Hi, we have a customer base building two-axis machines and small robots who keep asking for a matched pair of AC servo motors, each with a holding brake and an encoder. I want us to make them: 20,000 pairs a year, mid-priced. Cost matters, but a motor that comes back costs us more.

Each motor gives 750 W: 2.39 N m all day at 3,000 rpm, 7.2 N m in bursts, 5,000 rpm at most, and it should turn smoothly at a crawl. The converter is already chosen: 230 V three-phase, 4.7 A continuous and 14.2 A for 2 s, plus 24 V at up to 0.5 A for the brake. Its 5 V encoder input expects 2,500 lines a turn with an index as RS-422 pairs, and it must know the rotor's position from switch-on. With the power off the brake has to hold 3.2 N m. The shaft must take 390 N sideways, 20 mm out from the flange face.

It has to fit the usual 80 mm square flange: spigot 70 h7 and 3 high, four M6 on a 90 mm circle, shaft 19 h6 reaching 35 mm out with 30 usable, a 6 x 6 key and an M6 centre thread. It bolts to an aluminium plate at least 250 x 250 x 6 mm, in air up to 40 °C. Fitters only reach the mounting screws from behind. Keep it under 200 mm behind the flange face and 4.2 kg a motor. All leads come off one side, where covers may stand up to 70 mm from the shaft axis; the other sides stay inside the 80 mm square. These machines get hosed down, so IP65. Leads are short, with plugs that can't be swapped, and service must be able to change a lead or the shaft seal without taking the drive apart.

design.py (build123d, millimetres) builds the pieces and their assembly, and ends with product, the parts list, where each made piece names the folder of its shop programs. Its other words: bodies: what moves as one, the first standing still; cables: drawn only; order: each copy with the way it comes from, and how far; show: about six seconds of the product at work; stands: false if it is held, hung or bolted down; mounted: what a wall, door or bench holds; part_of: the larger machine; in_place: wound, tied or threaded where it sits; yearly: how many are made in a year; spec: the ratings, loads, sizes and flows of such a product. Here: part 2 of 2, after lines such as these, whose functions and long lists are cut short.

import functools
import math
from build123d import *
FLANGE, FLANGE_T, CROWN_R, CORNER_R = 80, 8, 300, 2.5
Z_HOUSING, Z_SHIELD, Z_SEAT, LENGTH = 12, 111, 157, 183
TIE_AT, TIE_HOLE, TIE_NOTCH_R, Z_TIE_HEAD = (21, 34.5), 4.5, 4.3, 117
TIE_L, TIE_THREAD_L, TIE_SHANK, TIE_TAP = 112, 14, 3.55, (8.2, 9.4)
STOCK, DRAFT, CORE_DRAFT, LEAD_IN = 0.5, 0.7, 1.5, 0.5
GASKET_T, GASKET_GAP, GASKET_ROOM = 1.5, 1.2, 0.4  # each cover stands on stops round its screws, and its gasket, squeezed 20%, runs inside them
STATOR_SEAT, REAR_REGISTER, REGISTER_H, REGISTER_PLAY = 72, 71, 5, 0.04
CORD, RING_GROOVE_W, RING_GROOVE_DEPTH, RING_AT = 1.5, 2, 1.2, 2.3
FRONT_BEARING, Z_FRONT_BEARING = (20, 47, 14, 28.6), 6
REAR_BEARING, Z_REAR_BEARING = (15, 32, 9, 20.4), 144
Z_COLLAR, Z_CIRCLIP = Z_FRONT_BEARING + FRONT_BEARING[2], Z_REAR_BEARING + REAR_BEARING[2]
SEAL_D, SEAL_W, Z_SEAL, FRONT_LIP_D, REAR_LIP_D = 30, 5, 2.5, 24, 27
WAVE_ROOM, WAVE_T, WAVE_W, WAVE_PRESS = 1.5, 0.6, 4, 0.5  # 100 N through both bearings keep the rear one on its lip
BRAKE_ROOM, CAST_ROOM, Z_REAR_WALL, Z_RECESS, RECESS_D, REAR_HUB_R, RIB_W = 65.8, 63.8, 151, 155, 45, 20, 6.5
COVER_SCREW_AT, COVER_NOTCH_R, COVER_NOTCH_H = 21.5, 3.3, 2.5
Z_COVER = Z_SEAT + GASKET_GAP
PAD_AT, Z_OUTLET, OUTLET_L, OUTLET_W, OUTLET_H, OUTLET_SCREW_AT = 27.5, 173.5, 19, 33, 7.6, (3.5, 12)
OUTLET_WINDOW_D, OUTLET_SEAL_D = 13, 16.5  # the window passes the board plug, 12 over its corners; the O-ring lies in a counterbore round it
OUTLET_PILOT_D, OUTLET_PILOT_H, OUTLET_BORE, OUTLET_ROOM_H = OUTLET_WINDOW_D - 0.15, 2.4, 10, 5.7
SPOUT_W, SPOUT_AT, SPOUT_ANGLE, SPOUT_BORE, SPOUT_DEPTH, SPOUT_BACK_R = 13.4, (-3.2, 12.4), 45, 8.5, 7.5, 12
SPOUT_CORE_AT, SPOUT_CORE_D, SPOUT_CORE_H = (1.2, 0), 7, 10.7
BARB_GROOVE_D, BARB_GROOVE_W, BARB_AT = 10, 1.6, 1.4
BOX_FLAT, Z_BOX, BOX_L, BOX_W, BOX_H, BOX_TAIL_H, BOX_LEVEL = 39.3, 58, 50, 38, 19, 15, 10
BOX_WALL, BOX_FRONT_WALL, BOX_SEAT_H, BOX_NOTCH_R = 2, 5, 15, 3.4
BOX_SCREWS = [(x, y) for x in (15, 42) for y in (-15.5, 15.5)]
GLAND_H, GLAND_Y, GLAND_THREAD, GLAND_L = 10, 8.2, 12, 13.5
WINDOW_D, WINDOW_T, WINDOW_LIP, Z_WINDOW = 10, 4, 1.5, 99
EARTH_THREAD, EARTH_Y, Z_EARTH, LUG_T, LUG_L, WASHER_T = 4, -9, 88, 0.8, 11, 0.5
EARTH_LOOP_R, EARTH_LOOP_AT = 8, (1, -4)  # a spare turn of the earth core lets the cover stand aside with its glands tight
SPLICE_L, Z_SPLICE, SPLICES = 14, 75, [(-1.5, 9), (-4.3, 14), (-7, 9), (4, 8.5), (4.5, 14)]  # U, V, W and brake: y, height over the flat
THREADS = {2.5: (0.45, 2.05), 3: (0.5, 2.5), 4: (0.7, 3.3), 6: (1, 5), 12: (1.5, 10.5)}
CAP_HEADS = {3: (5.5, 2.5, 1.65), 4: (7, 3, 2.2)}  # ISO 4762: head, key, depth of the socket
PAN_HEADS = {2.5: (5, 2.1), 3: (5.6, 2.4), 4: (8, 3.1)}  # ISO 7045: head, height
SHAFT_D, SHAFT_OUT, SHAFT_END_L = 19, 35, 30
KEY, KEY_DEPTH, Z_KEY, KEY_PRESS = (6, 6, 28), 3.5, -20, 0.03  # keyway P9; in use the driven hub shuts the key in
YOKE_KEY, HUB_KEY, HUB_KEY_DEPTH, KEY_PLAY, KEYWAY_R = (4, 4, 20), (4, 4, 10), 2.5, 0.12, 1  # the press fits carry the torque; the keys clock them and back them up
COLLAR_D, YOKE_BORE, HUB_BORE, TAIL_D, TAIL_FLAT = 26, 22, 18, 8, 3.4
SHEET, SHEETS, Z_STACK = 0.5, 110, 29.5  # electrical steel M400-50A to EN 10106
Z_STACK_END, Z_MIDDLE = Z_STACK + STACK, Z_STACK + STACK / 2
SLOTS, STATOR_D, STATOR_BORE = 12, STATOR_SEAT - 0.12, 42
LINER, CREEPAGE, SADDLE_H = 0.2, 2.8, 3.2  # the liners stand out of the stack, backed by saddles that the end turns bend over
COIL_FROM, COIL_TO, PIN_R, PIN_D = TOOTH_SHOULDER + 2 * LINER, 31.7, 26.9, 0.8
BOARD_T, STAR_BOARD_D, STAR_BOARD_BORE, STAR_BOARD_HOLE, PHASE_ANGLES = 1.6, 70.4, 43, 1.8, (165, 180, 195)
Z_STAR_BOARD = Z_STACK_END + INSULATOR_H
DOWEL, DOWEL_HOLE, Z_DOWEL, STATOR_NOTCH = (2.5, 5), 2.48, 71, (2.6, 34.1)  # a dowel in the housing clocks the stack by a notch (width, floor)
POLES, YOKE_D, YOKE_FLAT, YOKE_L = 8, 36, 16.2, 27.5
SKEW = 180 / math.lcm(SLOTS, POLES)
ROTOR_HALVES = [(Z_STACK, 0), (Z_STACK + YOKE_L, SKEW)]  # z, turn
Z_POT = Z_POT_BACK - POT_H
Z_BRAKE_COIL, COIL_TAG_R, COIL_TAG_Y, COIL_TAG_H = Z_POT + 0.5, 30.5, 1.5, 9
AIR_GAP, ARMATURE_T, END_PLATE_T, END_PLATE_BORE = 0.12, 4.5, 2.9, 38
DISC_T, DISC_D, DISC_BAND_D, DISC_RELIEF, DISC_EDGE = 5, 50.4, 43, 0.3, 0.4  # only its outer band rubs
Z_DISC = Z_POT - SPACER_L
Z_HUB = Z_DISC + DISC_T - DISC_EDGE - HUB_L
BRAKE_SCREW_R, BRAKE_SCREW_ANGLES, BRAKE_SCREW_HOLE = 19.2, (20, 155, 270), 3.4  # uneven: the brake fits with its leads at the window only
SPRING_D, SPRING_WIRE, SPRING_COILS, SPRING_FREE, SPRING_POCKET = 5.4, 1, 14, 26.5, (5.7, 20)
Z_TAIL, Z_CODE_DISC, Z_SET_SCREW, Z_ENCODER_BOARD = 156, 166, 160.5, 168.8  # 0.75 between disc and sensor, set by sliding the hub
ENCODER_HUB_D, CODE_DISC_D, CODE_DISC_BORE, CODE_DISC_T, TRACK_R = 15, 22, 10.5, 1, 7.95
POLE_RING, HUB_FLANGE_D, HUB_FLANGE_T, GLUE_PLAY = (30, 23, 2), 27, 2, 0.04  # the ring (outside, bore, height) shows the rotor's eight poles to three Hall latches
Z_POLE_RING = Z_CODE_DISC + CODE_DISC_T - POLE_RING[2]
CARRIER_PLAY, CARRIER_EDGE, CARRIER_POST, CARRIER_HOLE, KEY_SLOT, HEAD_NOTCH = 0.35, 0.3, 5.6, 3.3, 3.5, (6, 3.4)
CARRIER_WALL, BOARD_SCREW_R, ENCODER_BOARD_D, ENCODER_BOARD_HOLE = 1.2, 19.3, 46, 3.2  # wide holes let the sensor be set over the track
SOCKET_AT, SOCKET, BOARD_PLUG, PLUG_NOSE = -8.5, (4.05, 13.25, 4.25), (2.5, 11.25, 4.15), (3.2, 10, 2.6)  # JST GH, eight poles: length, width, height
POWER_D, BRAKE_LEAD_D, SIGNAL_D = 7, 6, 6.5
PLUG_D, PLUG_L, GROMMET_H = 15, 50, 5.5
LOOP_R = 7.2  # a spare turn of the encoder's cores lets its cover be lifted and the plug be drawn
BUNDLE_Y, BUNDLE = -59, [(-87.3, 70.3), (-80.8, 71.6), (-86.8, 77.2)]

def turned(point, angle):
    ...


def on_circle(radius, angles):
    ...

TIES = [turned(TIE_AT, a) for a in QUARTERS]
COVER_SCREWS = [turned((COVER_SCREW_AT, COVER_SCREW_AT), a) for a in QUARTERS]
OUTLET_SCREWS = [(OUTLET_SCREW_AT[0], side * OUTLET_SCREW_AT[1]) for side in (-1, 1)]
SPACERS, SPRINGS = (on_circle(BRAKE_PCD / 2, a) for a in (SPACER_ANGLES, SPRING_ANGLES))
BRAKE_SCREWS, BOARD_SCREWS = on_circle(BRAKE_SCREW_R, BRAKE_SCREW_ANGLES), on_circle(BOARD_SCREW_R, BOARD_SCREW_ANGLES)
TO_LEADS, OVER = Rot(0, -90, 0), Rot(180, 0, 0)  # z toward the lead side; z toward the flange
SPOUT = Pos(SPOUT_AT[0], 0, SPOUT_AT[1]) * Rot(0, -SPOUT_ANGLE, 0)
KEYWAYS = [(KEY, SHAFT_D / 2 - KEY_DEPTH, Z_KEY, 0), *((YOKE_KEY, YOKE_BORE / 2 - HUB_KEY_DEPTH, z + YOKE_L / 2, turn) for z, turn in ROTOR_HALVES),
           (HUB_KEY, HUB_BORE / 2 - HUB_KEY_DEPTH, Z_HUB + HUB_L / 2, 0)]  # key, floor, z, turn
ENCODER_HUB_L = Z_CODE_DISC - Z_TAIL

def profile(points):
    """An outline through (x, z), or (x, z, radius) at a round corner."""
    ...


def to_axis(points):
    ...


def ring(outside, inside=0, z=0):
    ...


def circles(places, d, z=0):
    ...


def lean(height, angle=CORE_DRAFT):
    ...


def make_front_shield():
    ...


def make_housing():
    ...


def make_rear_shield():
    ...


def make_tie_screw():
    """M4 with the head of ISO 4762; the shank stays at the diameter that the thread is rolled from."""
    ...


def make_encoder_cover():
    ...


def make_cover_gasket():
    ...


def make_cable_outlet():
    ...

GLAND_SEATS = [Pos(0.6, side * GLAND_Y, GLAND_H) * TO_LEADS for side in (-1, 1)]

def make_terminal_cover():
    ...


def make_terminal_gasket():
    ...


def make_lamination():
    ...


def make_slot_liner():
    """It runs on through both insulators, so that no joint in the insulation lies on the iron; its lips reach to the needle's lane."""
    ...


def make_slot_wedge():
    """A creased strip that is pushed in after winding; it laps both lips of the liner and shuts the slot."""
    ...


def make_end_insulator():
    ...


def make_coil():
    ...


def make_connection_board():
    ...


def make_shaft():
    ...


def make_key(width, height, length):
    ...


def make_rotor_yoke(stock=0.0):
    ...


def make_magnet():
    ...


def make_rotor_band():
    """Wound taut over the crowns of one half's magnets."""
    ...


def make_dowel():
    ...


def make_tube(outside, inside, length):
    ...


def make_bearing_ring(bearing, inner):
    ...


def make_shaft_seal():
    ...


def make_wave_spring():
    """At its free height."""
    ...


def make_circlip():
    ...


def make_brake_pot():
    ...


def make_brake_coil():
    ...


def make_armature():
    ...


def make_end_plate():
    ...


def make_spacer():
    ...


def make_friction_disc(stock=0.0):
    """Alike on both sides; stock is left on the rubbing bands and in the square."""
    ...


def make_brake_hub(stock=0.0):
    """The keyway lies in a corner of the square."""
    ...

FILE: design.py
# Encoder
def make_encoder_hub():
    with BuildPart() as hub:
        extrude(ring(ENCODER_HUB_D, TAIL_D), ENCODER_HUB_L)
        extrude(ring(HUB_FLANGE_D, TAIL_D, Z_POLE_RING - Z_TAIL), -HUB_FLANGE_T)
        extrude(ring(POLE_RING[1] - GLUE_PLAY, TAIL_D, ENCODER_HUB_L), Z_POLE_RING - Z_CODE_DISC)
        chamfer(hub.edges().group_by(Axis.Z)[-1].sort_by(SortBy.RADIUS)[-1], 0.3)
        extrude(ring(CODE_DISC_BORE - GLUE_PLAY, TAIL_D, ENCODER_HUB_L), CODE_DISC_T)
        chamfer(hub.edges().group_by(Axis.Z)[0], 0.4)
        chamfer(hub.edges().group_by(Axis.Z)[-1].sort_by(SortBy.RADIUS)[-1], 0.3)
        extrude(Pos(0, 0, Z_SET_SCREW - Z_TAIL) * TO_LEADS * ring(3), ENCODER_HUB_D, mode=Mode.SUBTRACT)
    return hub.part


def make_code_disc():
    with BuildPart() as disc:
        extrude(ring(CODE_DISC_D, CODE_DISC_BORE), CODE_DISC_T)
        chamfer(disc.edges().group_by(Axis.Z)[0], 0.25)
    return disc.part


def head_notches():
    """Where the carrier's wall bridges the heads of the brake's screws."""
    with BuildSketch() as sketch:
        with Locations(*[Rot(0, 0, a) * Pos(RECESS_D / 2 - 1, 0) for a in BRAKE_SCREW_ANGLES]):
            Rectangle(5, HEAD_NOTCH[0])
    return sketch.sketch


def make_board_carrier():
    height, r = Z_ENCODER_BOARD - Z_RECESS, (RECESS_D - CARRIER_PLAY) / 2
    slope = lean(height, DRAFT)
    with BuildPart() as carrier:
        revolve(profile([(r - CARRIER_WALL - slope, 0), (r - CARRIER_EDGE, 0), (r, CARRIER_EDGE), (r - slope, height), (r - CARRIER_WALL, height)]), Axis.Z)
        extrude(circles(BOARD_SCREWS, CARRIER_POST), height, taper=0.6)
        extrude(circles(BOARD_SCREWS, CARRIER_HOLE), height, taper=0.6, mode=Mode.SUBTRACT)
        with BuildSketch(Plane(Pos(-r, 0, height) * OVER)):  # a key reaches the set screw with the board in place
            Rectangle(8, KEY_SLOT)
        extrude(amount=Z_ENCODER_BOARD - Z_SET_SCREW + KEY_SLOT / 2, taper=1, mode=Mode.SUBTRACT)
        extrude(head_notches(), HEAD_NOTCH[1], taper=3, mode=Mode.SUBTRACT)
    return carrier.part


def make_encoder_board():
    with BuildPart() as board:
        extrude(ring(ENCODER_BOARD_D), BOARD_T)
        extrude(circles(BOARD_SCREWS, ENCODER_BOARD_HOLE), BOARD_T, mode=Mode.SUBTRACT)
    return board.part


def make_board_socket():
    along = (Align.MIN, Align.CENTER, Align.CENTER)
    with BuildPart() as socket:
        Box(*SOCKET, align=along)
        Box(*(size + 0.1 for size in PLUG_NOSE), align=along, mode=Mode.SUBTRACT)
        with Locations((1, 0, SOCKET[2] / 2)):  # window for the latch
            Box(1.7, 4, SOCKET[2], align=along, mode=Mode.SUBTRACT)
    return socket.part


def make_board_plug():
    top = PLUG_NOSE[2] / 2
    with BuildPart() as plug:
        Box(*BOARD_PLUG, align=(Align.MAX, Align.CENTER, Align.CENTER))
        Box(*PLUG_NOSE, align=(Align.MIN, Align.CENTER, Align.CENTER))
        extrude(profile([(1.05, top), (2.5, top), (1.05, top + 0.45)]), 1.8, both=True)
    return plug.part


# Bought fittings
def shank(d, length):
    return [(d / 2 - 0.12 * d, -length), (d / 2, 0.12 * d - length), (d / 2, 0)]


def make_cap_screw(d, length):
    head, key, socket = CAP_HEADS[d]
    with BuildPart() as screw:
        revolve(to_axis([*shank(d, length), (head / 2, 0), (head / 2, 0.9 * d), (head / 2 - 0.1 * d, d)]), Axis.Z)
        with BuildSketch(Plane.XY.offset(d)):
            RegularPolygon(key / 2, 6, major_radius=False)
        extrude(amount=-socket, mode=Mode.SUBTRACT)
    return screw.part


def make_pan_screw(d, length):
    head, height = PAN_HEADS[d]
    with BuildPart() as screw:
        revolve(to_axis([*shank(d, length), (head / 2, 0), (head / 2, height)]), Axis.Z)
        fillet(screw.edges().group_by(Axis.Z)[-1], height / 2)
        with BuildSketch(Plane.XY.offset(height)):
            Rectangle(d, 0.6)
            Rectangle(0.6, d)
        extrude(amount=-0.6 * height, mode=Mode.SUBTRACT)
    return screw.part


def make_set_screw():
    with BuildPart() as screw:
        revolve(to_axis(shank(3, 4)), Axis.Z)
        with BuildSketch():
            RegularPolygon(0.75, 6, major_radius=False)
        extrude(amount=-1.6, mode=Mode.SUBTRACT)
    return screw.part


def make_gland(cable):
    with BuildPart() as gland:
        with BuildSketch():
            RegularPolygon(7, 6, major_radius=False, rotation=30)
            Circle(7.7, mode=Mode.INTERSECT)
        extrude(amount=GLAND_L - 3)
        revolve(to_axis([(GLAND_THREAD / 2, -5), (GLAND_THREAD / 2, GLAND_L - 0.5), (GLAND_THREAD / 2 - 0.5, GLAND_L)]), Axis.Z)
        extrude(ring(cable), GLAND_L, both=True, mode=Mode.SUBTRACT)
    return gland.part


def make_cable_bush():
    neck, barb = SPOUT_BORE / 2 + 0.2, BARB_GROOVE_D / 2 - 0.1
    with BuildPart() as bush:
        revolve(profile([(SIGNAL_D / 2, -6), (neck - 0.4, -6), (neck, -5), (neck, -BARB_AT - BARB_GROOVE_W), (barb, -BARB_AT - 0.5), (barb, -BARB_AT), (neck, -BARB_AT), (neck, 0),
                         (5.2, 0), (5, GROMMET_H - 0.5), (4.5, GROMMET_H), (SIGNAL_D / 2, GROMMET_H)]), Axis.Z)
    return bush.part


def make_window_grommet():
    with BuildPart() as grommet:
        extrude(ring(WINDOW_D + 2 * WINDOW_LIP, WINDOW_D - 2 * WINDOW_LIP, WINDOW_LIP), -WINDOW_T - 2 * WINDOW_LIP)
        fillet(grommet.edges().filter_by(GeomType.CIRCLE), 0.7)
        extrude(ring(2 * WINDOW_D, WINDOW_D), -WINDOW_T, mode=Mode.SUBTRACT)
    return grommet.part


def make_earth_lug():
    with BuildPart() as lug:
        with BuildSketch():
            Circle(EARTH_THREAD)
            Rectangle(LUG_L, 3, align=(Align.MAX, Align.CENTER))
            Circle(EARTH_THREAD / 2 + 0.15, mode=Mode.SUBTRACT)
        extrude(amount=LUG_T)
        extrude(Pos(4 - LUG_L, 0, 1.7) * TO_LEADS * ring(3.2, 1.9), 4)
    return lug.part


def make_lead_plug(poles, key):
    """A moulded M12 plug along +x from its lead; the number of poles and the key's angle stand for its coding."""
    floor = PLUG_L - 9
    with BuildPart() as plug:
        extrude(Plane.YZ * ring(10), 13)  # strain relief
        extrude(Plane.YZ * ring(13, z=12), PLUG_L - 26)
        extrude(Plane.YZ * ring(PLUG_D, z=PLUG_L - 16), 16)  # screwed ring
        extrude(Plane.YZ * ring(10.5, z=floor), 9, mode=Mode.SUBTRACT)
        extrude(Plane.YZ * circles(on_circle(2.8, [360 * n / poles for n in range(poles)]), 0.8, floor - 1), 7)
        extrude(Plane.YZ * circles(on_circle(5.25, [key]), 1.6, floor - 1), 7)
    return plug.part


def make_cable_tie():
    """Drawn tight round the three leads, about the encoder lead's middle."""
    top = Vector(BUNDLE[-1])
    with BuildPart() as tie:
        with BuildSketch(mode=Mode.PRIVATE) as held:
            Polygon(*[Vector(p) - top for p in BUNDLE], align=None)
            offset(amount=POWER_D / 2)
        with BuildSketch():
            add(held.sketch)
            offset(amount=1)
            with Locations((-4.5, 4)):
                RectangleRounded(5, 4, 0.6)
            add(held.sketch, mode=Mode.SUBTRACT)
        extrude(amount=1.5, both=True)
    return tie.part


# Places
MOTORS = {"right": Pos(0, 5, FLANGE / 2) * Rot(90, 0, 0), "left": Pos(-120.13, 7.5, FLANGE / 2) * Rot(0, 0, 1.5) * Rot(90, 0, 0)}
BOX = Pos(-BOX_FLAT - GASKET_GAP, 0, Z_BOX) * TO_LEADS
OUTLET = Pos(-PAD_AT, 0, Z_OUTLET) * TO_LEADS
UNDER = Pos(0, 0, -(GASKET_GAP + GASKET_T) / 2)
EARTH = Pos(-BOX_FLAT, EARTH_Y, Z_EARTH) * TO_LEADS
WINDOW = Pos(-BOX_FLAT, 0, Z_WINDOW) * TO_LEADS
SOCKET_MOUTH = Pos(SOCKET_AT, 0, Z_ENCODER_BOARD + BOARD_T + SOCKET[2] / 2)
POWER_PLUGS = [Pos(-62, -312, PLUG_D / 2) * Rot(0, 0, -100), Pos(-192, -232, PLUG_D / 2) * Rot(0, 0, -35)]
BRAKE_PLUGS = [Pos(-34, -264, PLUG_D / 2) * Rot(0, 0, -25), Pos(-150, -231, PLUG_D / 2) * Rot(0, 0, -6)]
PLUG_TILT = 20
PLUG_LIFT = turned((PLUG_L, PLUG_D / 2), PLUG_TILT)[1]
ENCODER_PLUGS = [Pos(-69, -228, PLUG_LIFT) * Rot(0, 0, -90) * Rot(0, PLUG_TILT, 0), Pos(-90.7, -316, PLUG_D / 2) * Rot(0, 0, -100)]


def each(piece, *places):
    """The piece at those places of both motors."""
    return [motor * place * piece for motor in MOTORS.values() for place in places or [Pos()]]


def level(z, places=((0, 0),), turn=Rot()):
    return [Pos(x, y, z) * turn for x, y in places]


def around(z, count, start=0):
    return [Pos(0, 0, z) * Rot(0, 0, start + 360 * k / count) for k in range(count)]


if __name__ == "__main__":
    key_seats = [Rot(0, 0, turn) * Pos(-floor, 0, z) * TO_LEADS for _, floor, z, turn in KEYWAYS]
    halves = [Pos(0, 0, z) * Rot(0, 0, turn) for z, turn in ROTOR_HALVES]
    assembly = Compound(children=[
        *each(make_front_shield()),  # Front shield
        *each(make_housing()),  # Housing
        *each(make_rear_shield()),  # Rear shield
        *each(make_tie_screw(), *level(Z_TIE_HEAD, TIES)),  # Tie screw
        *each(Torus((STATOR_SEAT - RING_GROOVE_DEPTH) / 2, CORD / 2), *level(Z_HOUSING + RING_AT)),  # Front O-ring
        *each(Torus((REAR_REGISTER - RING_GROOVE_DEPTH) / 2, CORD / 2), *level(Z_SHIELD - RING_AT)),  # Rear O-ring
        *each(make_lamination(), *[Pos(0, 0, Z_STACK + k * SHEET) for k in range(SHEETS)]),  # Stator lamination
        *each(make_slot_liner(), *around(Z_STACK - CREEPAGE, SLOTS, 180 / SLOTS)),  # Slot liner
        *each(make_slot_wedge(), *around(Z_STACK - CREEPAGE, SLOTS, 180 / SLOTS)),  # Slot wedge
        *each(make_end_insulator(), *level(Z_STACK, turn=OVER), *level(Z_STACK_END)),  # End insulator
        *each(make_coil(), *around(Z_MIDDLE, SLOTS)),  # Stator coil
        *each(make_connection_board(), *level(Z_STAR_BOARD)),  # Connection board
        *each(make_dowel(), Pos(DOWEL[1] - BOX_FLAT, 0, Z_DOWEL) * TO_LEADS),  # Stator dowel
        *each(make_shaft()),  # Shaft
        *each(make_key(*KEY), key_seats[0]),  # Key
        *each(make_key(*YOKE_KEY), *key_seats[1:3]),  # Yoke key
        *each(make_key(*HUB_KEY), key_seats[3]),  # Hub key
        *each(make_rotor_yoke(), *halves),  # Rotor yoke
        *each(make_magnet(), *[half * pole for half in halves for pole in around(0, POLES, 180 / POLES)]),  # Rotor magnet
        *each(make_rotor_band(), *halves),  # Rotor band
        *each(make_bearing_ring(FRONT_BEARING, True), *level(Z_FRONT_BEARING)),  # Front bearing inner
        *each(make_bearing_ring(FRONT_BEARING, False), *level(Z_FRONT_BEARING)),  # Front bearing outer
        *each(make_bearing_ring(REAR_BEARING, True), *level(Z_REAR_BEARING)),  # Rear bearing inner
        *each(make_bearing_ring(REAR_BEARING, False), *level(Z_REAR_BEARING)),  # Rear bearing outer
        *each(make_wave_spring(), *level(Z_FRONT_BEARING - WAVE_ROOM)),  # Wave spring
        *each(make_shaft_seal(), *level(Z_SEAL, turn=OVER)),  # Shaft seal
        *each(make_circlip(), *level(Z_CIRCLIP)),  # Circlip
        *each(make_brake_pot(), *level(Z_POT)),  # Brake pot
        *each(make_brake_coil(), *level(Z_BRAKE_COIL)),  # Brake coil
        *each(make_tube(SPRING_D, SPRING_D - 2 * SPRING_WIRE, SPRING_POCKET[1] + AIR_GAP), *level(Z_POT - AIR_GAP, SPRINGS)),  # Brake spring
        *each(make_armature(), *level(Z_DISC + DISC_T)),  # Armature
        *each(make_friction_disc(), *level(Z_DISC + DISC_T, turn=Rot(0, 0, 45) * OVER)),  # Friction disc
        *each(make_brake_hub(), *level(Z_HUB)),  # Brake hub
        *each(make_spacer(), *level(Z_DISC, SPACERS)),  # Brake spacer
        *each(make_end_plate(), *level(Z_DISC - END_PLATE_T)),  # End plate
        *each(make_cap_screw(3, 18), *level(Z_DISC - END_PLATE_T, SPACERS, OVER)),  # Plate screw
        *each(make_cap_screw(3, 18), *level(Z_RECESS, BRAKE_SCREWS)),  # Brake screw
        *each(make_encoder_hub(), *level(Z_TAIL)),  # Encoder hub
        *each(make_set_screw(), Pos(-TAIL_FLAT - 4, 0, Z_SET_SCREW) * TO_LEADS),  # Set screw
        *each(make_code_disc(), *level(Z_CODE_DISC)),  # Code disc
        *each(make_tube(*POLE_RING), *level(Z_POLE_RING)),  # Pole ring
        *each(make_board_carrier(), *level(Z_RECESS)),  # Board carrier
        *each(make_encoder_board(), *level(Z_ENCODER_BOARD)),  # Encoder board
        *each(make_board_socket(), SOCKET_MOUTH),  # Board socket
        *each(make_board_plug(), SOCKET_MOUTH),  # Board plug
        *each(make_tube(6, 2.7, WASHER_T), *level(Z_ENCODER_BOARD + BOARD_T, BOARD_SCREWS)),  # Board washer
        *each(make_pan_screw(2.5, 20), *level(Z_ENCODER_BOARD + BOARD_T + WASHER_T, BOARD_SCREWS)),  # Board screw
        *each(make_cover_gasket(), Pos(0, 0, Z_COVER) * UNDER),  # Cover gasket
        *each(make_encoder_cover(), *level(Z_COVER)),  # Encoder cover
        *each(make_pan_screw(3, 30), *level(LENGTH - COVER_NOTCH_H, COVER_SCREWS)),  # Cover screw
        *each(Torus((OUTLET_WINDOW_D + CORD) / 2, CORD / 2), OUTLET * Pos(0, 0, -RING_GROOVE_DEPTH / 2)),  # Outlet O-ring
        *each(make_cable_outlet(), OUTLET),  # Cable outlet
        *each(make_cable_bush(), OUTLET * SPOUT),  # Cable grommet
        *each(make_pan_screw(2.5, 12), *[OUTLET * p for p in level(OUTLET_H, OUTLET_SCREWS)]),  # Outlet screw
        *each(make_earth_lug(), EARTH),  # Earth lug
        *each(make_tube(9, 4.3, WASHER_T), EARTH * Pos(0, 0, LUG_T)),  # Earth washer
        *each(make_pan_screw(EARTH_THREAD, 6), EARTH * Pos(0, 0, LUG_T + WASHER_T)),  # Earth screw
        *each(make_window_grommet(), WINDOW),  # Window grommet
        *each(make_tube(4, 1.8, SPLICE_L), *[Pos(-BOX_FLAT - height, y, Z_SPLICE) for y, height in SPLICES]),  # Splice
        *each(make_terminal_gasket(), BOX * UNDER),  # Terminal gasket
        *each(make_terminal_cover(), BOX),  # Terminal cover
        *each(make_pan_screw(2.5, 20), *[BOX * p for p in level(BOX_SEAT_H, BOX_SCREWS)]),  # Terminal cover screw
        *each(make_gland(POWER_D), BOX * GLAND_SEATS[0]),  # Power gland
        *each(make_gland(BRAKE_LEAD_D), BOX * GLAND_SEATS[1]),  # Brake gland
        POWER_PLUGS[0] * make_lead_plug(4, 0),  # Right power plug-1
        POWER_PLUGS[1] * make_lead_plug(5, 0),  # Left power plug-1
        BRAKE_PLUGS[0] * make_lead_plug(4, 45),  # Right brake plug-1
        BRAKE_PLUGS[1] * make_lead_plug(5, 36),  # Left brake plug-1
        ENCODER_PLUGS[0] * make_lead_plug(8, 0),  # Right encoder plug-1
        ENCODER_PLUGS[1] * make_lead_plug(8, 22.5),  # Left encoder plug-1
        Pos(BUNDLE[-1][0], BUNDLE_Y, BUNDLE[-1][1]) * Rot(90, 0, 0) * make_cable_tie(),  # Cable tie-1
    ])


def point(place, x=0, y=0, z=0):
    return [round(v, 4) for v in (place * Pos(x, y, z)).position]


def way(place, x=0, y=0, z=0):
    return [round(v, 6) for v in ((place * Pos(x, y, z)).position - place.position).normalized()]


def station(place, at, toward):
    return ["frame", point(place, *at), way(place, *toward)]


def lying(first, route, last):
    """The stations of a lead that lies along route between two fixed ones."""
    spots = [Vector(p) for p in (first[1], *route, last[1])]
    return [first, *(station(Pos(), b, c - a) for a, b, c in zip(spots, spots[1:], spots[2:])), last]


def within(jacket, aside):
    """The stations of a core that runs inside a jacket, to the left of its middle."""
    return [station(Pos(), Vector(at) + Vector(0, 0, 1).cross(Vector(toward)).normalized() * aside, toward) for _, at, toward in jacket]


THROUGH_WINDOW = [(0.7, 2.1), (0.9, 0), (0.7, -2.1), (2.4, 1.1), (2.4, -1.1)]  # U, V, W and brake
TIED = [(x, BUNDLE_Y, z) for x, z in BUNDLE]
ROUTES = {
    "right": ([(-57, -26, 35), (-68, -22, 48), (-77, -25, 63), (-86, -37, 69.3), TIED[0], (-87, -97, 70), (-82, -120, 70), (-71, -141, 64), (-63, -172, 48), (-56, -208, 32),
               (-53, -246, 17), (-56, -283, 8)],
              [(-55, -24, 52), (-65, -15, 62), (-73, -21, 73), (-75.5, -39, 78), TIED[1], (-79.5, -83, 71), (-75.5, -110, 66), (-73.5, -132, 56), (-76, -155, 45), (-87, -186, 33),
               (-91, -215, 18), (-87, -238, 6), (-70, -251, 3)],
              [(-53, -142, 38), (-65, -106, 35), (-66, -66, 35), (-67, -46, 42), (-70, -36, 55), (-75, -35, 67), (-84, -41, 77.5), TIED[2], (-86, -102, 77.5), (-79, -136, 74),
               (-72, -179, 49)]),
    "left": ([(-178, -22, 31), (-192, -10, 29), (-212, -4, 25), (-255, -30, 12), (-272, -100, 4), (-255, -165, 4), (-227, -200, 5)],
             [(-176, -25, 47), (-190, -20, 44), (-208, -21, 38), (-240, -50, 28), (-250, -105, 27), (-240, -155, 30), (-220, -184, 23), (-201, -203, 19), (-182, -216, 17)],
             [(-177, -148, 38), (-195, -144, 33), (-215, -149, 26), (-243, -178, 14), (-245, -212, 5), (-229, -238, 3.5), (-208, -256, 3.5), (-175, -272, 3.5), (-138, -280, 3.5),
              (-110, -280, 3.5), (-92, -292, 6)]),
}


def leads(k, side, motor):
    """The three leads of one motor, and their cores."""
    ahead, back, inward, outward = (0, 0, -1), (0, 0, 1), (1, 0, 0), (-1, 0, 0)
    power, brake = (motor * BOX * seat for seat in GLAND_SEATS)
    spout, out = motor * OUTLET * SPOUT, []
    jackets = ((POWER_D, "#f08a4b", power, GLAND_L, POWER_PLUGS[k]), (BRAKE_LEAD_D, "black", brake, GLAND_L, BRAKE_PLUGS[k]),
               (SIGNAL_D, "#2fb25a", spout, GROMMET_H, ENCODER_PLUGS[k]))
    for (d, colour, seat, tip, end), route in zip(jackets, ROUTES[side]):
        outside = lying(station(seat, (0, 0, tip), back), route, station(end, (-4, 0, 0), inward))
        out.append((d, colour, [station(seat, (0, 0, -5), back), *outside, station(end, (0, 0, 0), inward)]))
    spliced = [[*(station(motor, (-BOX_FLAT - height, y, Z_SPLICE + z), back) for z in (0, SPLICE_L)),
                *(station(motor * WINDOW, (*at, z), ahead) for z in (WINDOW_LIP, -WINDOW_T - WINDOW_LIP))] for (y, height), at in zip(SPLICES, THROUGH_WINDOW)]
    for middle, pad, across, colour in zip(spliced, on_circle(PIN_R, PHASE_ANGLES), ((0, 2), (2, 0), (0, -2)), ("brown", "black", "grey")):
        out.append((1.8, colour, [station(power, (*across, -5), ahead), *middle, station(motor, (*pad, Z_STAR_BOARD + BOARD_T), ahead)]))
    lug, drop = motor * EARTH * Pos(-LUG_L, 0, 1.7), 3.5
    spare = [station(lug * Pos(EARTH_LOOP_AT[n // 3], EARTH_LOOP_R, drop * (1 - n / 5)) * Rot(0, 0, angle), (0, -EARTH_LOOP_R, 0), inward)
             for n, angle in enumerate((0, 90, 180, 180, 270, 360))]
    out.append((1.8, "green-yellow", [station(power, (-2, 0, -5), ahead), *spare, station(lug, (3, 0, 0), inward)]))
    for middle, pole, colour in zip(spliced[3:], (-1, 1), ("red", "black")):
        tag = -COIL_TAG_Y * pole
        out.append((1.2, colour, [station(motor, (-COIL_TAG_R, tag, Z_BRAKE_COIL + COIL_TAG_H), ahead), station(motor, (0.5 - COIL_TAG_R, tag, Z_DISC), ahead),
                                  *(station(Pos(), at, -Vector(toward)) for _, at, toward in reversed(middle)), *within(out[1][2], 1.8 * pole)]))
    low, high = SOCKET_MOUTH.position.Z, Z_OUTLET + 2.8
    for d, colour, aside in ((2.2, "grey", 0), (0.9, "red", 1.6), (0.9, "blue", -1.6)):
        loop = [station(motor * Pos(SOCKET_AT - BOARD_PLUG[0], LOOP_R, low + (high - low) * min(n / 3, 1)) * Rot(0, 0, -90 * n), (0, aside - LOOP_R, 0), outward) for n in range(5)]
        pilot = [station(motor * OUTLET, (SPOUT_CORE_AT[0], aside, z), back) for z in (-OUTLET_PILOT_H, OUTLET_PILOT_H)]
        out.append((d, colour, [*loop, *pilot, *within(out[2][2], aside)]))
    return [{"d": d, "finish": colour + " plastic", "through": through} for d, colour, through in out]


PER_MOTOR = {"Tie screw": 4, "Stator lamination": SHEETS, "Slot liner": SLOTS, "Slot wedge": SLOTS, "End insulator": 2, "Stator coil": SLOTS, "Yoke key": 2, "Rotor yoke": 2,
             "Rotor magnet": 2 * POLES, "Rotor band": 2, "Brake spring": len(SPRINGS), "Brake spacer": 3, "Plate screw": 3, "Brake screw": 3, "Board washer": 3, "Board screw": 3,
             "Cover screw": 4, "Outlet screw": 2, "Terminal cover screw": 4, "Splice": len(SPLICES)}
LOCKED = {"Tie screw": "Front shield", "Brake screw": "Brake pot", "Plate screw": "Brake pot", "Set screw": "Encoder hub", "Cover screw": "Rear shield",
          "Outlet screw": "Encoder cover", "Terminal cover screw": "Housing"}
# The friction disc also floats along its hub within the air gap
TURNING = ("Shaft", "Key", "Yoke key", "Hub key", "Rotor yoke", "Rotor magnet", "Rotor band", "Front bearing inner", "Rear bearing inner", "Circlip", "Brake hub", "Friction disc",
           "Encoder hub", "Set screw", "Code disc", "Pole ring")


def one_motor(k, side, motor):
    """Bodies, joins, joints and order of assembly of one motor."""
    def every(*pieces):
        return [f"{piece}-{k * PER_MOTOR.get(piece, 1) + n + 1}" for piece in pieces for n in range(PER_MOTOR.get(piece, 1))]

    def the(piece):
        return every(piece)[0]

    def put(copies, coming, travel):
        return {"put": every(copies) if isinstance(copies, str) else copies, "from": coming, "travel": travel}

    def group(name, first, *rest):
        return {"group": f"{side} {name}", "steps": [{"put": [the(first)]}, *rest]}

    def built(name):
        return [f"@{side} {name}"]

    rear, front, lead_side = way(motor, z=1), way(motor, z=-1), way(motor, x=-1)
    shaft, brake, rotor, armature = f"{side} shaft", f"{side} brake", f"{side} rotor", f"{side} armature"
    sheets, keys, yokes, insulators = every("Stator lamination"), every("Yoke key"), every("Rotor yoke"), every("End insulator")
    magnets, bands = every("Rotor magnet"), every("Rotor band")
    return {
        "bodies": [(rotor, every(*TURNING)), (armature, every("Armature"))],
        "joins": [
            *([a, b, "glue"] for a, b in zip(sheets, sheets[1:])),  # bonding varnish
            *([sheet, the("Housing"), "glue"] for sheet in sheets),  # epoxy, cured at 120 C, so that the housing shrinks onto the bond
            *([liner, sheets[0], "glue"] for liner in every("Slot liner")),  # impregnating resin
            *([wedge, liner, "glue"] for wedge, liner in zip(every("Slot wedge"), every("Slot liner"))),  # impregnating resin
            [insulators[0], sheets[0], "glue"], [insulators[1], sheets[-1], "glue"],
            *([coil, insulators[1], "glue"] for coil in every("Stator coil")),  # impregnating resin
            *([coil, the("Connection board"), "solder"] for coil in every("Stator coil")),
            [*every("Stator dowel", "Housing"), "press"],
            *([copy, the("Shaft"), "press"] for copy in every("Rotor yoke", "Brake hub", "Front bearing inner", "Rear bearing inner", "Key", "Yoke key", "Hub key")),
            *([magnet, yokes[n // POLES], "glue"] for n, magnet in enumerate(magnets)),
            *([bands[n // POLES], magnet, "glue"] for n, magnet in enumerate(magnets)),
            [*every("Shaft seal", "Front shield"), "press"],
            [*every("Brake coil", "Brake pot"), "glue"],
            *([copy, the("Encoder hub"), "glue"] for copy in every("Code disc", "Pole ring")),  # in a jig that holds the hub by its set screw's hole: flat and keys clock both to the magnets
            [*every("Board socket", "Encoder board"), "solder"],
            [*every("Board plug", "Board socket"), "snap"],
            [*every("Cable grommet", "Cable outlet"), "snap"],
            [*every("Window grommet", "Housing"), "snap"],
            *([copy, the(holder), "glue"] for screw, holder in LOCKED.items() for copy in every(screw)),  # thread locker that a key undoes
        ],
        "joints": [
            {"name": shaft, "type": "hinge", "on": "frame", "moves": rotor, "at": point(motor, z=Z_MIDDLE), "axis": front, "after": {brake: AIR_GAP}},
            {"name": brake, "type": "slide", "on": "frame", "moves": armature, "at": point(motor, z=Z_POT), "axis": rear, "range": [0, AIR_GAP]},  # pulled open by the brake coil's field
        ],
        "stops": [{"joint": brake, "at": 0, "between": every("Armature", "Friction disc")}, {"joint": brake, "at": AIR_GAP, "between": every("Armature", "Brake pot")}],
        "springs": [{"copy": copy, "from": [armature, point(motor, x, y, Z_POT - AIR_GAP)], "to": ["frame", point(motor, x, y, Z_POT + SPRING_POCKET[1])]}
                    for copy, (x, y) in zip(every("Brake spring"), SPRINGS)],
        "drives": [{"joint": shaft, "by": [the("Stator coil"), the("Rotor magnet")], "rated": 2.39, "peak": 7.2, "speed": 30000, "brake": True}],  # rated torque to 3,000 rpm, 5,000 rpm at most
        "tools": [{"on": the("Shaft"), "at": point(motor, z=Z_KEY), "payload_kg": 40}],
        "loads": [{"joint": shaft, "newton_metres": 7.2}, {"on": the("Shaft"), "newtons": 390, "way": [0, 0, -1], "at": point(motor, y=SHAFT_D / 2, z=Z_KEY)}],
        "cables": leads(k, side, motor),
        "order": [
            group("stator", "Stator lamination", *(put([sheet], rear, 5) for sheet in sheets[1:]), put("Slot liner", rear, 61), put(insulators[:1], front, 10), put(insulators[1:], rear, 10),
                  {"put": every("Stator coil"), "in_place": "wound"}, put("Slot wedge", rear, 71), put("Connection board", rear, 10)),
            group("wound housing", "Housing", put("Stator dowel", lead_side, 8), put(built("stator"), front, 90), put("Window grommet", lead_side, 8)),
            group("shaft set", "Shaft", put(keys[:1], lead_side, 10), put(yokes[:1], rear, 140), put(keys[1:], way(motor * Rot(0, 0, SKEW), x=-1), 10), put(yokes[1:], rear, 115),
                  put(magnets[:POLES], front, 100), put(magnets[POLES:], rear, 115), *({"put": [band], "in_place": "wound"} for band in bands),
                  put("Hub key", lead_side, 10), put("Brake hub", rear, 70), put(every("Front bearing inner", "Front bearing outer"), front, 60)),
            # A mandrel centres the disc while the plate's screws load the springs.
            group("brake set", "Brake pot", put("Brake coil", front, 25), put("Brake spring", front, 25), put("Armature", front, 10), put("Brake spacer", front, 15),
                  put("Friction disc", front, 10), put("End plate", front, 10), put("Plate screw", front, 20)),
            group("rear end", "Rear shield", put("Rear O-ring", front, 10)),
            group("code wheel", "Encoder hub", put("Pole ring", rear, 5), put("Code disc", rear, 5)),
            group("reader", "Encoder board", put("Board socket", rear, 5)),
            # The lead's bare cores go through the spout before the board plug is crimped on; lead and outlet are then fitted and changed as one.
            group("lead set", "Cable outlet", put("Cable grommet", way(motor * OUTLET * SPOUT, z=1), 15), put("Outlet O-ring", way(motor, x=1), 5)),
            group("cover set", "Encoder cover", put(built("lead set"), lead_side, 10), put("Outlet screw", lead_side, 25)),
            # Both glands are tightened on their leads on the bench, one after the other, and are not turned again.
            group("terminal set", "Terminal cover", put("Power gland", front, 10), put("Brake gland", front, 10)),
            group("motor", "Front shield", put("Wave spring", rear, 20), put("Front O-ring", rear, 10), put(built("shaft set"), rear, 60), put(built("wound housing"), rear, 160),
                  # The brake slides onto its hub by hand, and its leads go out through the window, before the rear bearing is pressed on.
                  put(built("brake set"), rear, 70), put(every("Rear bearing inner", "Rear bearing outer"), rear, 25), put("Circlip", rear, 20),
                  put(built("rear end"), rear, 65), put("Brake screw", rear, 25), put("Tie screw", rear, 160), put(built("code wheel"), rear, 15),
                  put("Set screw", lead_side, 45), put("Board carrier", rear, 20), put(built("reader"), rear, 10), put("Board washer", rear, 5), put("Board screw", rear, 25),
                  put("Cover gasket", rear, 25), put("Board plug", lead_side, 20), put(built("cover set"), rear, 25), put("Cover screw", rear, 35),
                  put("Terminal gasket", lead_side, 10), put("Earth lug", lead_side, 10), put("Earth washer", lead_side, 10), put("Earth screw", lead_side, 10),
                  put("Splice", lead_side, 10), put(built("terminal set"), lead_side, 20), put("Terminal cover screw", lead_side, 25),
                  put("Shaft seal", front, 40), put("Key", lead_side, 10)),
            put(built("motor"), [0, 0, 1], 100),
            put([f"{side.capitalize()} {lead} plug-1" for lead in ("power", "brake", "encoder")], [0, 0, 1], 30),
        ],
    }


def thread(male, d, start, length):
    return {"male": male, "d": d, "pitch": THREADS[d][0], "from": start, "to": [*start[:2], start[2] - length]}


def made(folder, material, finish, **more):
    return {"folder": folder, "material": material, "finish": finish, **more}


def bought(name, material, finish, grams, **more):
    return {"bought": name, "material": material, "finish": finish, "grams": grams, **more}


GREY = "#737c7f paint"
GLAND_THREADS = [thread(True, GLAND_THREAD, [0, 0, 0], 5)]
BOTH = [one_motor(k, side, motor) for k, (side, motor) in enumerate(MOTORS.items())]


def of_both(word):
    return [entry for motor in BOTH for entry in motor[word]]


product = {
    "name": "AC servo motors, 750 W, with holding brake and encoder",
    "yearly": 20000,  # pairs: 40,000 motors of this frame
    "pieces": {
        "Front shield": made("front_shield", "aluminium A380", GREY, threads=[thread(False, 4, [x, y, Z_HOUSING], TIE_TAP[0]) for x, y in TIES]),
        "Tie screw": made("tie_screw", "bolt steel 23MnB4", "zinc steel", threads=[thread(True, 4, [0, 0, TIE_THREAD_L - TIE_L], TIE_THREAD_L)]),
        "Housing": made("housing", "aluminium 6063-T6", GREY),
        "Rear shield": made("rear_shield", "aluminium A380", GREY),
        "Encoder cover": made("encoder_cover", "aluminium A380", GREY),
        "Cable outlet": made("cable_outlet", "aluminium A380", GREY),
        "Terminal cover": made("terminal_cover", "aluminium A380", GREY),
        "Cover gasket": made("cover_gasket", "rubber NBR", "black rubber"),
        "Terminal gasket": made("terminal_gasket", "rubber NBR", "black rubber"),
        "Stator lamination": made("stator_lamination", "electrical steel M400-50A", "steel"),
        "End insulator": made("end_insulator", "PBT-GF30 V0", "#e8e2cf plastic"),
        "Connection board": made("connection_board", "FR4", "green"),
        "Shaft": made("shaft", "steel C45", "steel"),
        "Rotor yoke": made("rotor_yoke", "sintered steel", "steel"),  # copper steel Sint-D11
        "Brake pot": made("brake_pot", "sintered steel", "steel"),  # sintered soft iron
        "Brake spring": made("brake_spring", "spring steel", "steel"),
        "Armature": made("armature", "steel DC01", "steel"),
        "End plate": made("end_plate", "steel DC01", "steel"),
        "Friction disc": made("friction_disc", "bakelite", "#5a4632 plastic"),  # phenolic friction compound
        "Brake hub": made("brake_hub", "sintered steel", "steel"),  # copper steel Sint-D11
        "Brake spacer": made("brake_spacer", "cold-heading steel C10C", "steel"),
        "Encoder hub": made("encoder_hub", "aluminium 6061-T6", "aluminium"),
        "Board carrier": made("board_carrier", "PBT-GF30", "black plastic"),
        "Encoder board": made("encoder_board", "FR4", "green"),
        # Only wire, paper and tape are bought; the maker winds and folds coils, liners, wedges and bands from them
        "Stator coil": bought("stator winding of enamelled copper wire 0.355, class F, 150 turns", "copper", "copper", 19.8),
        "Slot liner": bought("aramid paper slot liner 0.2", "card", "#efe6c8 plastic", 0.4),  # aramid paper
        "Slot wedge": bought("aramid paper slot closure 0.2", "card", "#efe6c8 plastic", 0.1),  # aramid paper
        "Rotor magnet": bought("NdFeB N42SH rotor magnet 27.5 x 11.5 x 4, crown R14", "NdFeB", "nickel", 8.6),
        "Rotor band": bought("resin-bonded glass banding tape 0.3", "glass fibre", "#c9b56a plastic", 1.9),
        "Brake coil": bought("potted brake solenoid coil 24 V 8.4 W", "copper", "copper", 103),  # 1,540 turns of 0.255 wire, 69 ohm, class F, on a bobbin in resin
        "Pole ring": bought("bonded ferrite ring magnet 30 x 23 x 2, eight poles on its face", "ferrite", "black plastic", 2.1),
        "Board socket": bought("8-pole board socket JST SM08B-GHS-TB", "PA6", "white plastic", 0.3),
        "Board plug": bought("8-pole latching crimp plug JST GHR-08V-S", "PA6", "white plastic", 0.2),
        "Code disc": bought("reflective glass code disc 22 x 10.5 x 1, 625 lines and index", "glass", "chrome", 0.7),
        "Front bearing inner": {"bought": "BEARING 6204"},
        "Front bearing outer": {"bought": "BEARING 6204"},
        "Rear bearing inner": {"bought": "BEARING 6002"},
        "Rear bearing outer": {"bought": "BEARING 6002"},
        "Wave spring": bought("wave spring washer 46.5 x 38.5 x 0.6, 2.5 high, for a 47 mm bearing seat", "spring steel", "blackened steel", 2.5, flexible=True),
        "Shaft seal": bought("radial shaft seal 20 x 30 x 5 FKM", "rubber FKM", "black rubber", 3),

        "Circlip": bought("circlip DIN 471 15 x 1", "spring steel", "blackened steel", 0.8, flexible=True),
        "Key": bought("parallel key DIN 6885 A 6 x 6 x 28", "steel C45", "steel", 7.5),
        "Yoke key": bought("parallel key DIN 6885 A 4 x 4 x 20", "steel C45", "steel", 2.4),
        "Hub key": bought("parallel key DIN 6885 A 4 x 4 x 10", "steel C45", "steel", 1.1),
        "Front O-ring": {"bought": "ORING 69x1.5"},
        "Rear O-ring": {"bought": "ORING 68x1.5"},
        "Outlet O-ring": {"bought": "ORING 13x1.5"},
        "Stator dowel": {"bought": "ISO2338 2.5x5"},
        "Plate screw": {"bought": "ISO4762 M3x18"},
        "Brake screw": {"bought": "ISO4762 M3x18"},
        "Set screw": {"bought": "ISO4026 M3x4"},
        "Board screw": {"bought": "ISO7045 M2.5x20"},
        "Cover screw": {"bought": "ISO7045 M3x30"},
        "Outlet screw": {"bought": "ISO7045 M2.5x12"},
        "Terminal cover screw": {"bought": "ISO7045 M2.5x20"},
        "Board washer": {"bought": "DIN137 M2.5"},
        "Earth screw": {"bought": "ISO7045 M4x6"},
        "Earth washer": {"bought": "DIN137 M4"},
        "Earth lug": bought("crimp ring terminal M4, 0.75 mm2", "copper", "tin", 0.7),
        "Splice": bought("crimp splice terminal 3.3 x 8 in a 600 V shrink sleeve", "copper", "black plastic", 0.6),
        "Window grommet": bought("open grommet 7 x 10 x 4", "silicone", "black rubber", 0.5),
        "Power gland": bought("slim IP68 cable gland M12 x 1.5 for 7 mm", "brass", GREY, 10, threads=GLAND_THREADS),
        "Brake gland": bought("slim IP68 cable gland M12 x 1.5 for 6 mm", "brass", GREY, 11, threads=GLAND_THREADS),
        "Cable grommet": bought("barbed strain relief grommet 6.5 x 8.5", "rubber NBR", "black rubber", 0.5),  # it comes moulded onto the encoder lead
        "Cable tie": bought("cable tie 3 x 100, cut short", "PA6", "black plastic", 0.3),
        # Six codings, so that no plug of the pair enters another's socket; each comes moulded onto its lead, and must be rated IP65 against jets besides IP67
        "Right power plug": bought("moulded M12 plug IP67, S-coded, 3 poles and earth, 630 V 12 A", "PA6", "black plastic", 15),
        "Left power plug": bought("moulded M12 plug IP67, K-coded, 4 poles and earth, 630 V 12 A", "PA6", "black plastic", 15),
        "Right brake plug": bought("moulded M12 plug IP67, T-coded, 4 poles, 63 V 12 A", "PA6", "black plastic", 15),
        "Left brake plug": bought("moulded M12 plug IP67, L-coded, 5 poles, 63 V 16 A", "PA6", "black plastic", 15),
        "Right encoder plug": bought("moulded shielded M12 plug IP67, A-coded, 8 poles", "PA6", "black plastic", 15),
        "Left encoder plug": bought("moulded shielded M12 plug IP67, X-coded, 8 poles", "PA6", "black plastic", 15),
    },
    "bodies": {"frame": ["Front shield-1", "Front shield-2"], **dict(of_both("bodies"))},
    **{word: of_both(word) for word in ("joins", "joints", "stops", "springs", "drives", "tools")},
    "order": [*of_both("order"), {"put": ["Cable tie-1"], "in_place": "tied"}],
    # Each motor's rails come from its converter in the cabinet, whose safe-torque-off input takes the stop button.
    # The converter has the 10 A mains fuses, trips on overcurrent and on the winding's worked-out heat, and fuses and clamps the brake output.
    # 3 x 230 V, 4.7 A (14.2 A for 2 s): power plug, orange lead 4 x 0.75 mm2, splices, connection board, twelve coils in star.
    # The earth core has its own screw in the housing; shields and covers are screwed to it on bare faces.
    # 24 V, 0.35 A from the converter's brake output: brake plug, black lead 2 x 0.5 mm2, splices, brake coil.
    # 5 V, 0.2 A from the converter's encoder input: encoder plug, green lead 4 x 2 x 0.14 mm2, socket of the encoder board; A, B and index return as RS-422 pairs.
    # For the first 0.2 s after switch-on the same pairs carry U, V and W from three Hall latches, by which the converter commutates until the index comes.
    "cables": of_both("cables"),
    "show": [
        {"move": {"right brake": AIR_GAP, "left brake": AIR_GAP}, "seconds": 0.4},
        {"move": {"right shaft": 720, "left shaft": -360}, "seconds": 2.4},
        {"move": {"right shaft": 630, "left shaft": -270}, "seconds": 0.8},
        {"move": {"right shaft": 0, "left shaft": 0}, "seconds": 2},
        {"move": {"right brake": 0, "left brake": 0}, "seconds": 0.4},
    ],
    "stands": False,
    "mounted": ["Front shield-1", "Front shield-2"],
    "part_of": "robot or machine with two servo axes",
    "spec": {"grams": 7700, "volts": 230, "watts": 1500, "ip": 65, "mates": [["Front shield-1", "PCD 90"], ["Front shield-2", "PCD 90"]],
             "loads": of_both("loads")},
}
